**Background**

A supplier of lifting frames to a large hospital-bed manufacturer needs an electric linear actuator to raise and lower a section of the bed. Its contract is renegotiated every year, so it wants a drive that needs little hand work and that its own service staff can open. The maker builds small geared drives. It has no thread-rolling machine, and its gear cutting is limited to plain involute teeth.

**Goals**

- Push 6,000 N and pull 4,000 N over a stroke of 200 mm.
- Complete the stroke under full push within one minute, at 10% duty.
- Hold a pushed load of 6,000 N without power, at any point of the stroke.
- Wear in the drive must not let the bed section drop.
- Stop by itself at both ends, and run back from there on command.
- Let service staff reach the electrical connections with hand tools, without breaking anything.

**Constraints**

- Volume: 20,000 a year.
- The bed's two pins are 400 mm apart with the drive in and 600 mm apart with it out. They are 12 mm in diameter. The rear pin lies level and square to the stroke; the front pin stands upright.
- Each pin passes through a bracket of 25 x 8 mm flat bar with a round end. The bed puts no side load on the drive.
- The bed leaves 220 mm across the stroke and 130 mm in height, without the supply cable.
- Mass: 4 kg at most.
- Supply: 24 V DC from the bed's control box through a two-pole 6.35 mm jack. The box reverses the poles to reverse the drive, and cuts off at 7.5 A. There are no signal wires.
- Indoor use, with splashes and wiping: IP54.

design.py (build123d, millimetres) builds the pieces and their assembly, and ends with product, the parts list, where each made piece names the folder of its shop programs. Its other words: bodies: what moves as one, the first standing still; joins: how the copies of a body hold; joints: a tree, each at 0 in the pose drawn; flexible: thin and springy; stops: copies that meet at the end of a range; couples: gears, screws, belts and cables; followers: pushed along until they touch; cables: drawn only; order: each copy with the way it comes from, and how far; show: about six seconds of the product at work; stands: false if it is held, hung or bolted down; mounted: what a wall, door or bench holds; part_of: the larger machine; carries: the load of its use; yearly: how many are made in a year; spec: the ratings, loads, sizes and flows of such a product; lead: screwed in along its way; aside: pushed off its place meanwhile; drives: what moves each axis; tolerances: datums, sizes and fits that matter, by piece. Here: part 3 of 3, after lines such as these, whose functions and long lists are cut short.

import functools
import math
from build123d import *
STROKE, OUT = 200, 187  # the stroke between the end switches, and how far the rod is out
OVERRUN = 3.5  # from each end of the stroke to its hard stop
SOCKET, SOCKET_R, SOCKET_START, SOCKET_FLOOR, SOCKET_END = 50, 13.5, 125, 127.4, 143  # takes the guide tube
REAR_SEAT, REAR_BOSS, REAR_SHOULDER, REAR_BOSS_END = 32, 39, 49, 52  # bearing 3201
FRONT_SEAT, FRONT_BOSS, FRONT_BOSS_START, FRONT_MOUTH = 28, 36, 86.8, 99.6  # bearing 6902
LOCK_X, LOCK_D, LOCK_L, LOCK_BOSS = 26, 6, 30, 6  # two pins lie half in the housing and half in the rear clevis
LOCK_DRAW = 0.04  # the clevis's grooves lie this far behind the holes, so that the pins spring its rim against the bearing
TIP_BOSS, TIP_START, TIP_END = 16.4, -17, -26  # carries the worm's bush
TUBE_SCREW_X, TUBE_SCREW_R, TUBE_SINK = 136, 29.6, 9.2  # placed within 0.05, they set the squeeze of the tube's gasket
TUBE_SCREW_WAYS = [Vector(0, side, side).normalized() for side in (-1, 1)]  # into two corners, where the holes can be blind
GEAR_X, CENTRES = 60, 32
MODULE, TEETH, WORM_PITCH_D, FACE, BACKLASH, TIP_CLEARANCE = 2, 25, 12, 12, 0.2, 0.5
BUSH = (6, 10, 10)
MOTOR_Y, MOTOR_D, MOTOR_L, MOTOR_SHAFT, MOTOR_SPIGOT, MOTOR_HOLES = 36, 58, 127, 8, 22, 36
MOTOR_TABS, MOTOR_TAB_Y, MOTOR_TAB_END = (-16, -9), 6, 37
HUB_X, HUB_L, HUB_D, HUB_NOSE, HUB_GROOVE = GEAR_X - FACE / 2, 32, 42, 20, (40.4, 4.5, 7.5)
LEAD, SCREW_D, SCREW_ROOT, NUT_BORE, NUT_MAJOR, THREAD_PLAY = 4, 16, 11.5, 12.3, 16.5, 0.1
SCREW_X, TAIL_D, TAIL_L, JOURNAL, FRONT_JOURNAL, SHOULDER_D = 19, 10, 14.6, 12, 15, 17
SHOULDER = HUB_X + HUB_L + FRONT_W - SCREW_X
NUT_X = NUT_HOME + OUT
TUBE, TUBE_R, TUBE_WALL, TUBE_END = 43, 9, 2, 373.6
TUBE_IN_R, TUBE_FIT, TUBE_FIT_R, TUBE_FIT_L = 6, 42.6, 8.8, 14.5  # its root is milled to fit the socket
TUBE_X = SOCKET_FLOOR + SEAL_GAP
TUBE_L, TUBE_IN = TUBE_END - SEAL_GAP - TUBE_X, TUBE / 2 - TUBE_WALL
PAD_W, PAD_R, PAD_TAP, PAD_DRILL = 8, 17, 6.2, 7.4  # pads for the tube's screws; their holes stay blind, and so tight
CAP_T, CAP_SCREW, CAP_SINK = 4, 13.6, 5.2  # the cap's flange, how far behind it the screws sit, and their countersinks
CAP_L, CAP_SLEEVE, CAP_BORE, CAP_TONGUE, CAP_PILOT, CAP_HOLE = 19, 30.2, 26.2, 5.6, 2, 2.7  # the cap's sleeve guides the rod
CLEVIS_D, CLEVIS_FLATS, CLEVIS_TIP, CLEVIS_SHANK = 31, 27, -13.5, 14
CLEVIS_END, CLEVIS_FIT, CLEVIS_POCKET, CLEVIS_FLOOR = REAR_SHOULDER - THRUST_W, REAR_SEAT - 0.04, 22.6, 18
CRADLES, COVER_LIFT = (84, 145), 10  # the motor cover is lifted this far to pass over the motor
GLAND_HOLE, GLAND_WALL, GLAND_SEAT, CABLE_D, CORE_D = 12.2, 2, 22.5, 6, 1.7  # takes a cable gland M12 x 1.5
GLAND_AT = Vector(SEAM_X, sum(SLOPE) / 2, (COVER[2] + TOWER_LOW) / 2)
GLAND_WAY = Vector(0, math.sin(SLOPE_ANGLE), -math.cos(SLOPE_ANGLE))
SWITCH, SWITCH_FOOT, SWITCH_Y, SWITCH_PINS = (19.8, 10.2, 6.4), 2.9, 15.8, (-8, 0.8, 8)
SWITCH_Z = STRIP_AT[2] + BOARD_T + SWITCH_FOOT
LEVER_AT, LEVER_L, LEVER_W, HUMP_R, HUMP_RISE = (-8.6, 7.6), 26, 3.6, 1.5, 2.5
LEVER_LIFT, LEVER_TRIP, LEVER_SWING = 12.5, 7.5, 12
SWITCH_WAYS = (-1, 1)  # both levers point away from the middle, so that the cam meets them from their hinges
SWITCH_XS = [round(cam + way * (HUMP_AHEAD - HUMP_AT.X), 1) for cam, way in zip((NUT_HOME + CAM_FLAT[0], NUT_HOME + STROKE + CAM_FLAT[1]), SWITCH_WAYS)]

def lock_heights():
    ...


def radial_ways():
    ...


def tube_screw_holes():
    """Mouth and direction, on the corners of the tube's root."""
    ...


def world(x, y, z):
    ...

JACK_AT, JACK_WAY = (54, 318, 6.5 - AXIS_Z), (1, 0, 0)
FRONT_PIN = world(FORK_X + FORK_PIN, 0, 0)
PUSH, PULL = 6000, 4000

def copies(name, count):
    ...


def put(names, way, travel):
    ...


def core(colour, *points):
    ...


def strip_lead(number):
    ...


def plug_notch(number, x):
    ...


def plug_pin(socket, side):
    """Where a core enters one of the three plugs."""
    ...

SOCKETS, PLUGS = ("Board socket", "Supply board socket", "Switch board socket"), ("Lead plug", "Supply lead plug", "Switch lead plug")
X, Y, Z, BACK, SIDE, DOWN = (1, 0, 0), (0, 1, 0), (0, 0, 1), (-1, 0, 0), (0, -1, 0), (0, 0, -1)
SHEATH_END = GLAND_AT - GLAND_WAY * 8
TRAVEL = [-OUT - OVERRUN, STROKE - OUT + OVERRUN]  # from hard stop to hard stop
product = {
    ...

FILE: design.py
    "joints": [
        {"name": "stroke", "type": "slide", "on": "frame", "moves": "rod", "at": world(NUT_X, 0, 0), "axis": list(X), "range": TRAVEL},
        {"name": "lead screw", "type": "hinge", "on": "frame", "moves": "screw", "at": world(GEAR_X, 0, 0), "axis": list(X)},
        {"name": "motor", "type": "hinge", "on": "frame", "moves": "rotor", "at": world(GEAR_X, MOTOR_Y, CENTRES), "axis": list(Y)},
        *[{"name": f"{end} switch", "type": "hinge", "on": "frame", "moves": f"{end} lever",
           "at": world(x + way * LEVER_AT[0], SWITCH_Y, SWITCH_Z + LEVER_AT[1]), "axis": [0, way, 0], "range": [0, LEVER_SWING]}
          for end, x, way in zip(("rear", "front"), SWITCH_XS, SWITCH_WAYS)],
    ],
    "stops": [{"joint": "stroke", "at": at, "between": [piece, "Tip guide-1"]} for at, piece in zip(TRAVEL, ("Front clevis-1", "Nut sleeve-1"))],
    "couples": [
        {"follows": "lead screw", "drive": "stroke", "ratio": -360 / LEAD, "between": ["Lead screw-1", "Drive nut-1"]},
        {"follows": "motor", "drive": "lead screw", "ratio": TEETH, "between": ["Worm-1", "Worm wheel-1"]},
    ],
    "followers": [{"joint": f"{end} switch", "between": [lever, "Drive nut-1"], "toward": -1}
                  for end, lever in zip(("rear", "front"), copies("Switch lever", 2))],
    # The peak is what the control box's cut-off at 7.5 A allows. The brake holds against a pushed load only.
    "drives": [{"joint": "stroke", "by": ["Motor-1", "Motor armature-1"], "rated": PUSH, "peak": 8000, "speed": 3.9, "brake": True}],
    "carries": [{"on": ["Front clevis-1"], "newtons": PUSH, "way": list(BACK)}],
    # Supply: 24 V DC, up to 7 A at full load, from the bed's control box, which reverses the poles to reverse the rod; 2 x 0.75 mm2 cable with a jack plug.
    # Connector board: 3-pole supply plug, 10 A slow fuse, 4-pole end switch plug, 2-pole motor plug; a suppressor diode and a capacitor lie across the motor.
    # Motor: two cores from the motor plug to its tabs; plus on the brown core drives the rod out. The brake takes no current.
    # End switches: two cores from their plug to the switch strip. Both lie in series with the motor, each bridged by a diode that lets the rod run back.
    "cables": [
        {"d": CABLE_D, "finish": "#9a9a96 plastic", "through": [["frame", world(*at), list(way)] for at, way in (
            (SHEATH_END, GLAND_WAY), (GLAND_AT + GLAND_WAY * 21, GLAND_WAY), ((53, 114, -44), (-0.5, 1, -0.1)), ((24, 159, -46), (-0.85, 1, -0.03)),
            ((-8, 191, -47), (-1, 0.8, 0)), ((-85, 225, -47), (-1, 0.15, 0)), ((-128, 258, -47), Y), ((-78, 301, -47), (1, 0.5, 0)),
            ((-10, 327, -47), (1, 0.05, 0)), (JACK_AT, JACK_WAY))]},
        *[core(colour, (SHEATH_END + Vector(side, 0, 0), -GLAND_WAY), (plug_pin(1, side), SIDE)) for side, colour in ((-1, "blue"), (1, "brown"))],
        *[core(colour, ((GEAR_X + tab, MOTOR_Y + MOTOR_TAB_Y, CENTRES - MOTOR_TAB_END), DOWN), (plug_pin(0, side), SIDE))
          for tab, side, colour in zip(MOTOR_TABS, (-1, 1), ("red", "black"))],
        core("yellow", (strip_lead(0), Z), ((113.5, 14.5, -8.5), (-1, -0.3, -0.3)), ((105.5, 10, -15.5), (0.1, 0, -1)), ((108.5, 11.5, -24), (0.1, 0.1, -1)),
             (plug_notch(0, 99), BACK), (plug_notch(0, 96), BACK), ((87, 19, -33.5), (-0.1, 1, 0.3)), ((90.5, 34.5, -32), (-0.1, 1, 0.1)),
             ((78, 44, -33.5), (-1, 0.1, -0.1)), (plug_pin(2, -1), SIDE)),
        core("orange", (strip_lead(1), Z), ((115, 15.5, -4.5), (-1, -0.1, 0.1)), ((103.5, 12.5, -15.5), (-0.1, -0.35, -1)), ((107.5, 7, -27), (-0.1, -0.2, -1)),
             (plug_notch(1, 99), BACK), (plug_notch(1, 95), BACK), ((87, 12.5, -36.5), (-0.2, 1, -0.1)), ((89.5, 32, -35.5), (-0.15, 1, 0.3)),
             ((82.5, 39, -33), (-1, 0, 0.15)), (plug_pin(2, 1), SIDE)),
    ],
    "order": [
        {"group": "motor", "steps": [{"put": ["Motor-1", "Motor armature-1"]}, put("Worm-1", SIDE, 15), put("Worm pin-1", X, 20)]},
        # The wheel and the nut are moulded on their inserts, not put on; the spring is wound on against its coils
        {"group": "wheel", "steps": [{"put": ["Wheel hub-1"]}, put("Worm wheel-1", BACK, 20), put("Disc spring-1", X, 25), put("Brake plate-1", X, 25),
                                     put("Brake drum-1", X, 25), put("Brake spring-1", X, 20), put("Brake plate-2", X, 10), put("Brake circlip-1", X, 10)]},
        {"group": "screw", "steps": [{"put": ["Lead screw-1"]}, put(["Front bearing inner ring-1", "Front bearing outer ring-1"], BACK, 80),
                                     put("Key-1", Y, 10)]},
        {"group": "nut", "steps": [{"put": ["Nut sleeve-1"]}, put("Drive nut-1", BACK, 45), put("Safety nut-1", BACK, 12)]},
        {"group": "drive", "steps": [
            {"put": ["Gear housing-1"]},
            put("Worm bush-1", SIDE, 15),
            put("Cover gasket-2", Y, 30),
            put("@motor", Y, 75),
            put(copies("Motor screw", 2), SIDE, 70),
            # With both covers off, one arm holds the wheel in mesh and the other feeds in the bare screw, keyway toward the motor:
            # first its tail finds the hub, then its journal, then the key's round end, and last the bearing its seat.
            {"put": ["@wheel"], "path": [[0, 0, -7], [0, -60, 0]]},
            put("@screw", X, 130),
            put("Bearing spacer-1", BACK, 45),
            put(["Thrust bearing inner ring-1", "Thrust bearing outer ring-1"], BACK, 45),  # it slides on, and the tail nut clamps it
            put("Tail washer-1", BACK, 30),
            put("Tail nut-1", BACK, 30),
            put("Spring washer-1", SIDE, 20),
            put("Spring screw-1", SIDE, 20),
            {**put("@nut", X, 72), "lead": LEAD, "at": world(NUT_X, 0, 0)},
            put("Tip guide-1", X, 10),
            put("Tip screw-1", X, 15),
            put("Push rod-1", X, 40),
            put("Tube gasket-1", X, 450)]},
        {"group": "strip", "steps": [{"put": ["Switch strip-1"]}, put(copies("Switch diode", 2), Z, 10),
                                     put(["Limit switch-1", "Switch lever-1"], Z, 10),
                                     put(["Limit switch-2", "Switch lever-2"], Z, 10)]},
        {"put": ["Guide tube-1"]},
        put("@strip", BACK, 260),
        {**put("@drive", BACK, 460), "aside": {"Switch lever-1": [0, 0, -5.4]}},
        *[put(screw, way, 15) for screw, way in zip(copies("Tube screw", 2), TUBE_SCREW_WAYS)],
        {"group": "clevis", "steps": [{"put": ["Rear clevis-1"]}, put("Clevis seal-1", X, 20)]},
        put("@clevis", BACK, 25),
        put(copies("Clevis lock pin", 2), SIDE, 40),
        put("Collar-1", X, 460),
        put(copies("Collar screw", 2), BACK, 12),
        {"group": "cap", "steps": [{"put": ["End cap-1"]}, put("Rod seal-1", X, 10), put("Tube gasket-2", BACK, 22)]},
        put("@cap", X, 225),
        *[put(screw, way, 12) for screw, way in zip(copies("Cap screw", 4), radial_ways())],
        {"group": "fork", "steps": [{"put": ["Front clevis-1"]}, put("Rod end ring-1", BACK, 20)]},
        put("@fork", X, 20),
        put("Cover gasket-1", SIDE, 15),
        put("Gear cover-1", SIDE, 15),
        put(copies("Gear cover screw", 4), Y, 35),
        {"group": "board", "steps": [{"put": ["Connector board-1"]}, put([f"{socket}-1" for socket in SOCKETS], Y, 10)]},
        put("@board", Y, 30),
        put(copies("Board screw", 2), Y, 15),
        put(["Lead plug-1", "Switch lead plug-1"], Y, 15),
        put("Nose plug-1", DOWN, 20),
        {"group": "cover", "steps": [{"put": ["Motor cover front-1"]}, put("Motor cover rear-1", BACK, 15),
                                     put(["Cable gland body-1", "Cable gland seal-1", "Cable gland dome nut-1"], GLAND_WAY, 12),
                                     put("Cable gland locknut-1", -GLAND_WAY, 10)]},
        # The supply lead comes with its jack and two bare crimp contacts, which pass through the gland and then click into their plug.
        # Its slack is drawn back through the gland while the cover goes on, and the dome nut is tightened last.
        put("Supply plug-1", X, 10),
        put("Supply lead plug-1", Y, 15),
        {"put": ["@cover"], "path": [[0, 6.8, 0], [0, COVER_LIFT, COVER_LIFT], [0, 137, 0]]},
        *[put(copies(name, 4)[half], way, 15) for half, way in ((slice(2), BACK), (slice(2, 4), X)) for name in ("Motor cover washer", "Motor cover screw")],
        put("Grease port washer-1", Z, 10),
        put("Grease port screw-1", Z, 12),
    ],
    "show": [{"move": {"stroke": -OUT}, "seconds": 3}, {"move": {"stroke": STROKE - OUT}, "seconds": 3}, {"move": {"stroke": 0}, "seconds": 0.5}],
    "tolerances": {
        "Gear housing": {"general": "ISO 2768-mK", "datums": [[REAR_SHOULDER, 0, (REAR_SEAT + FRONT_SEAT) / 4], [CLEVIS_END + 8, 0, REAR_SEAT / 2],
                                                              [GEAR_X + 14, MOTOR_Y, CENTRES + 12]], "features": [
            {"at": [CLEVIS_END + 8, 0, 0], "d": REAR_SEAT, "size": "H7", "ra": 1.6},
            {"at": [HUB_X + HUB_L + 4, 0, 0], "d": FRONT_SEAT, "size": "H7", "position": 0.03, "ra": 1.6},
            {"at": [GEAR_X, MOTOR_Y - 2, CENTRES], "d": MOTOR_SPIGOT, "size": "H7", "position": 0.03},
            {"at": [GEAR_X, TIP_END + 3, CENTRES], "d": BUSH[1], "size": "H7", "position": 0.03},
            *[{"at": [LOCK_X, 12, z], "d": LOCK_D, "size": "H9", "position": 0.06} for z in lock_heights()],
            {"at": [SOCKET_FLOOR, 0, TUBE_IN + 1], "place": 0.03},
            *[{"at": list(Vector(TUBE_SCREW_X, 0, 0) + way * (TUBE_SCREW_R - 3)), "d": 4.5, "position": 0.1} for way in TUBE_SCREW_WAYS]]},
        "Rear clevis": {"general": "ISO 2768-mK", "datums": [[0, 14, CLEVIS_SHANK - CLEVIS_END], [0, CLEVIS_FIT / 2, -10]], "features": [
            {"at": [x - math.copysign(LOCK_D / 2, x), 0, CLEVIS_SHANK - LOCK_X + LOCK_DRAW], "position": 0.06} for x in lock_heights()]},
        "Guide tube": {"general": "ISO 2768-mK", "datums": [[0, 0, TUBE_IN + 1], [TUBE_FIT_L / 2, 0, TUBE_FIT / 2],
                                                            [TUBE_FIT_L / 2, TUBE_FIT / 2, 0]], "features": [
            {"at": [TUBE_L, 0, TUBE_IN + 1], "place": 0.03},
            *[{"at": list(at + way * (PAD_TAP + 0.6)), "d": 3.3, "position": 0.1} for at, way in tube_screw_holes()],
            *[{"at": list(Vector(TUBE_END - CAP_SCREW - TUBE_X, 0, 0) + way * (TUBE_IN + 0.3)), "d": CAP_HOLE, "position": 0.1} for way in radial_ways()]]},
        "End cap": {"general": "ISO 2768-mK", "datums": [[0, 0, TUBE_IN + 1]], "features": [
            {"at": list(Vector(-CAP_SCREW, 0, 0) + way * (TUBE_IN - 3)), "d": CAP_PILOT, "position": 0.1} for way in radial_ways()]},
        "Lead screw": {"general": "ISO 2768-mK", "features": [{"at": [JOURNAL / 2, 0, TAIL_L + 8], "size": "h6", "ra": 0.8},
                                                              {"at": [FRONT_JOURNAL / 2, 0, SHOULDER - 3], "size": [0, 0.012], "ra": 0.8}]},  # k6
    },
    "spec": {
        "grams": 3700,
        "volts": 24,
        "ip": 54,
        "work": [{"drive": "stroke", "by": "motor", "out": "stroke", "travel": STROKE + 2 * OVERRUN, "newtons": PUSH, "rated": PUSH}],
        "loads": [{"on": "Front clevis-1", "newtons": PULL, "way": list(X), "at": FRONT_PIN}],
    },
}
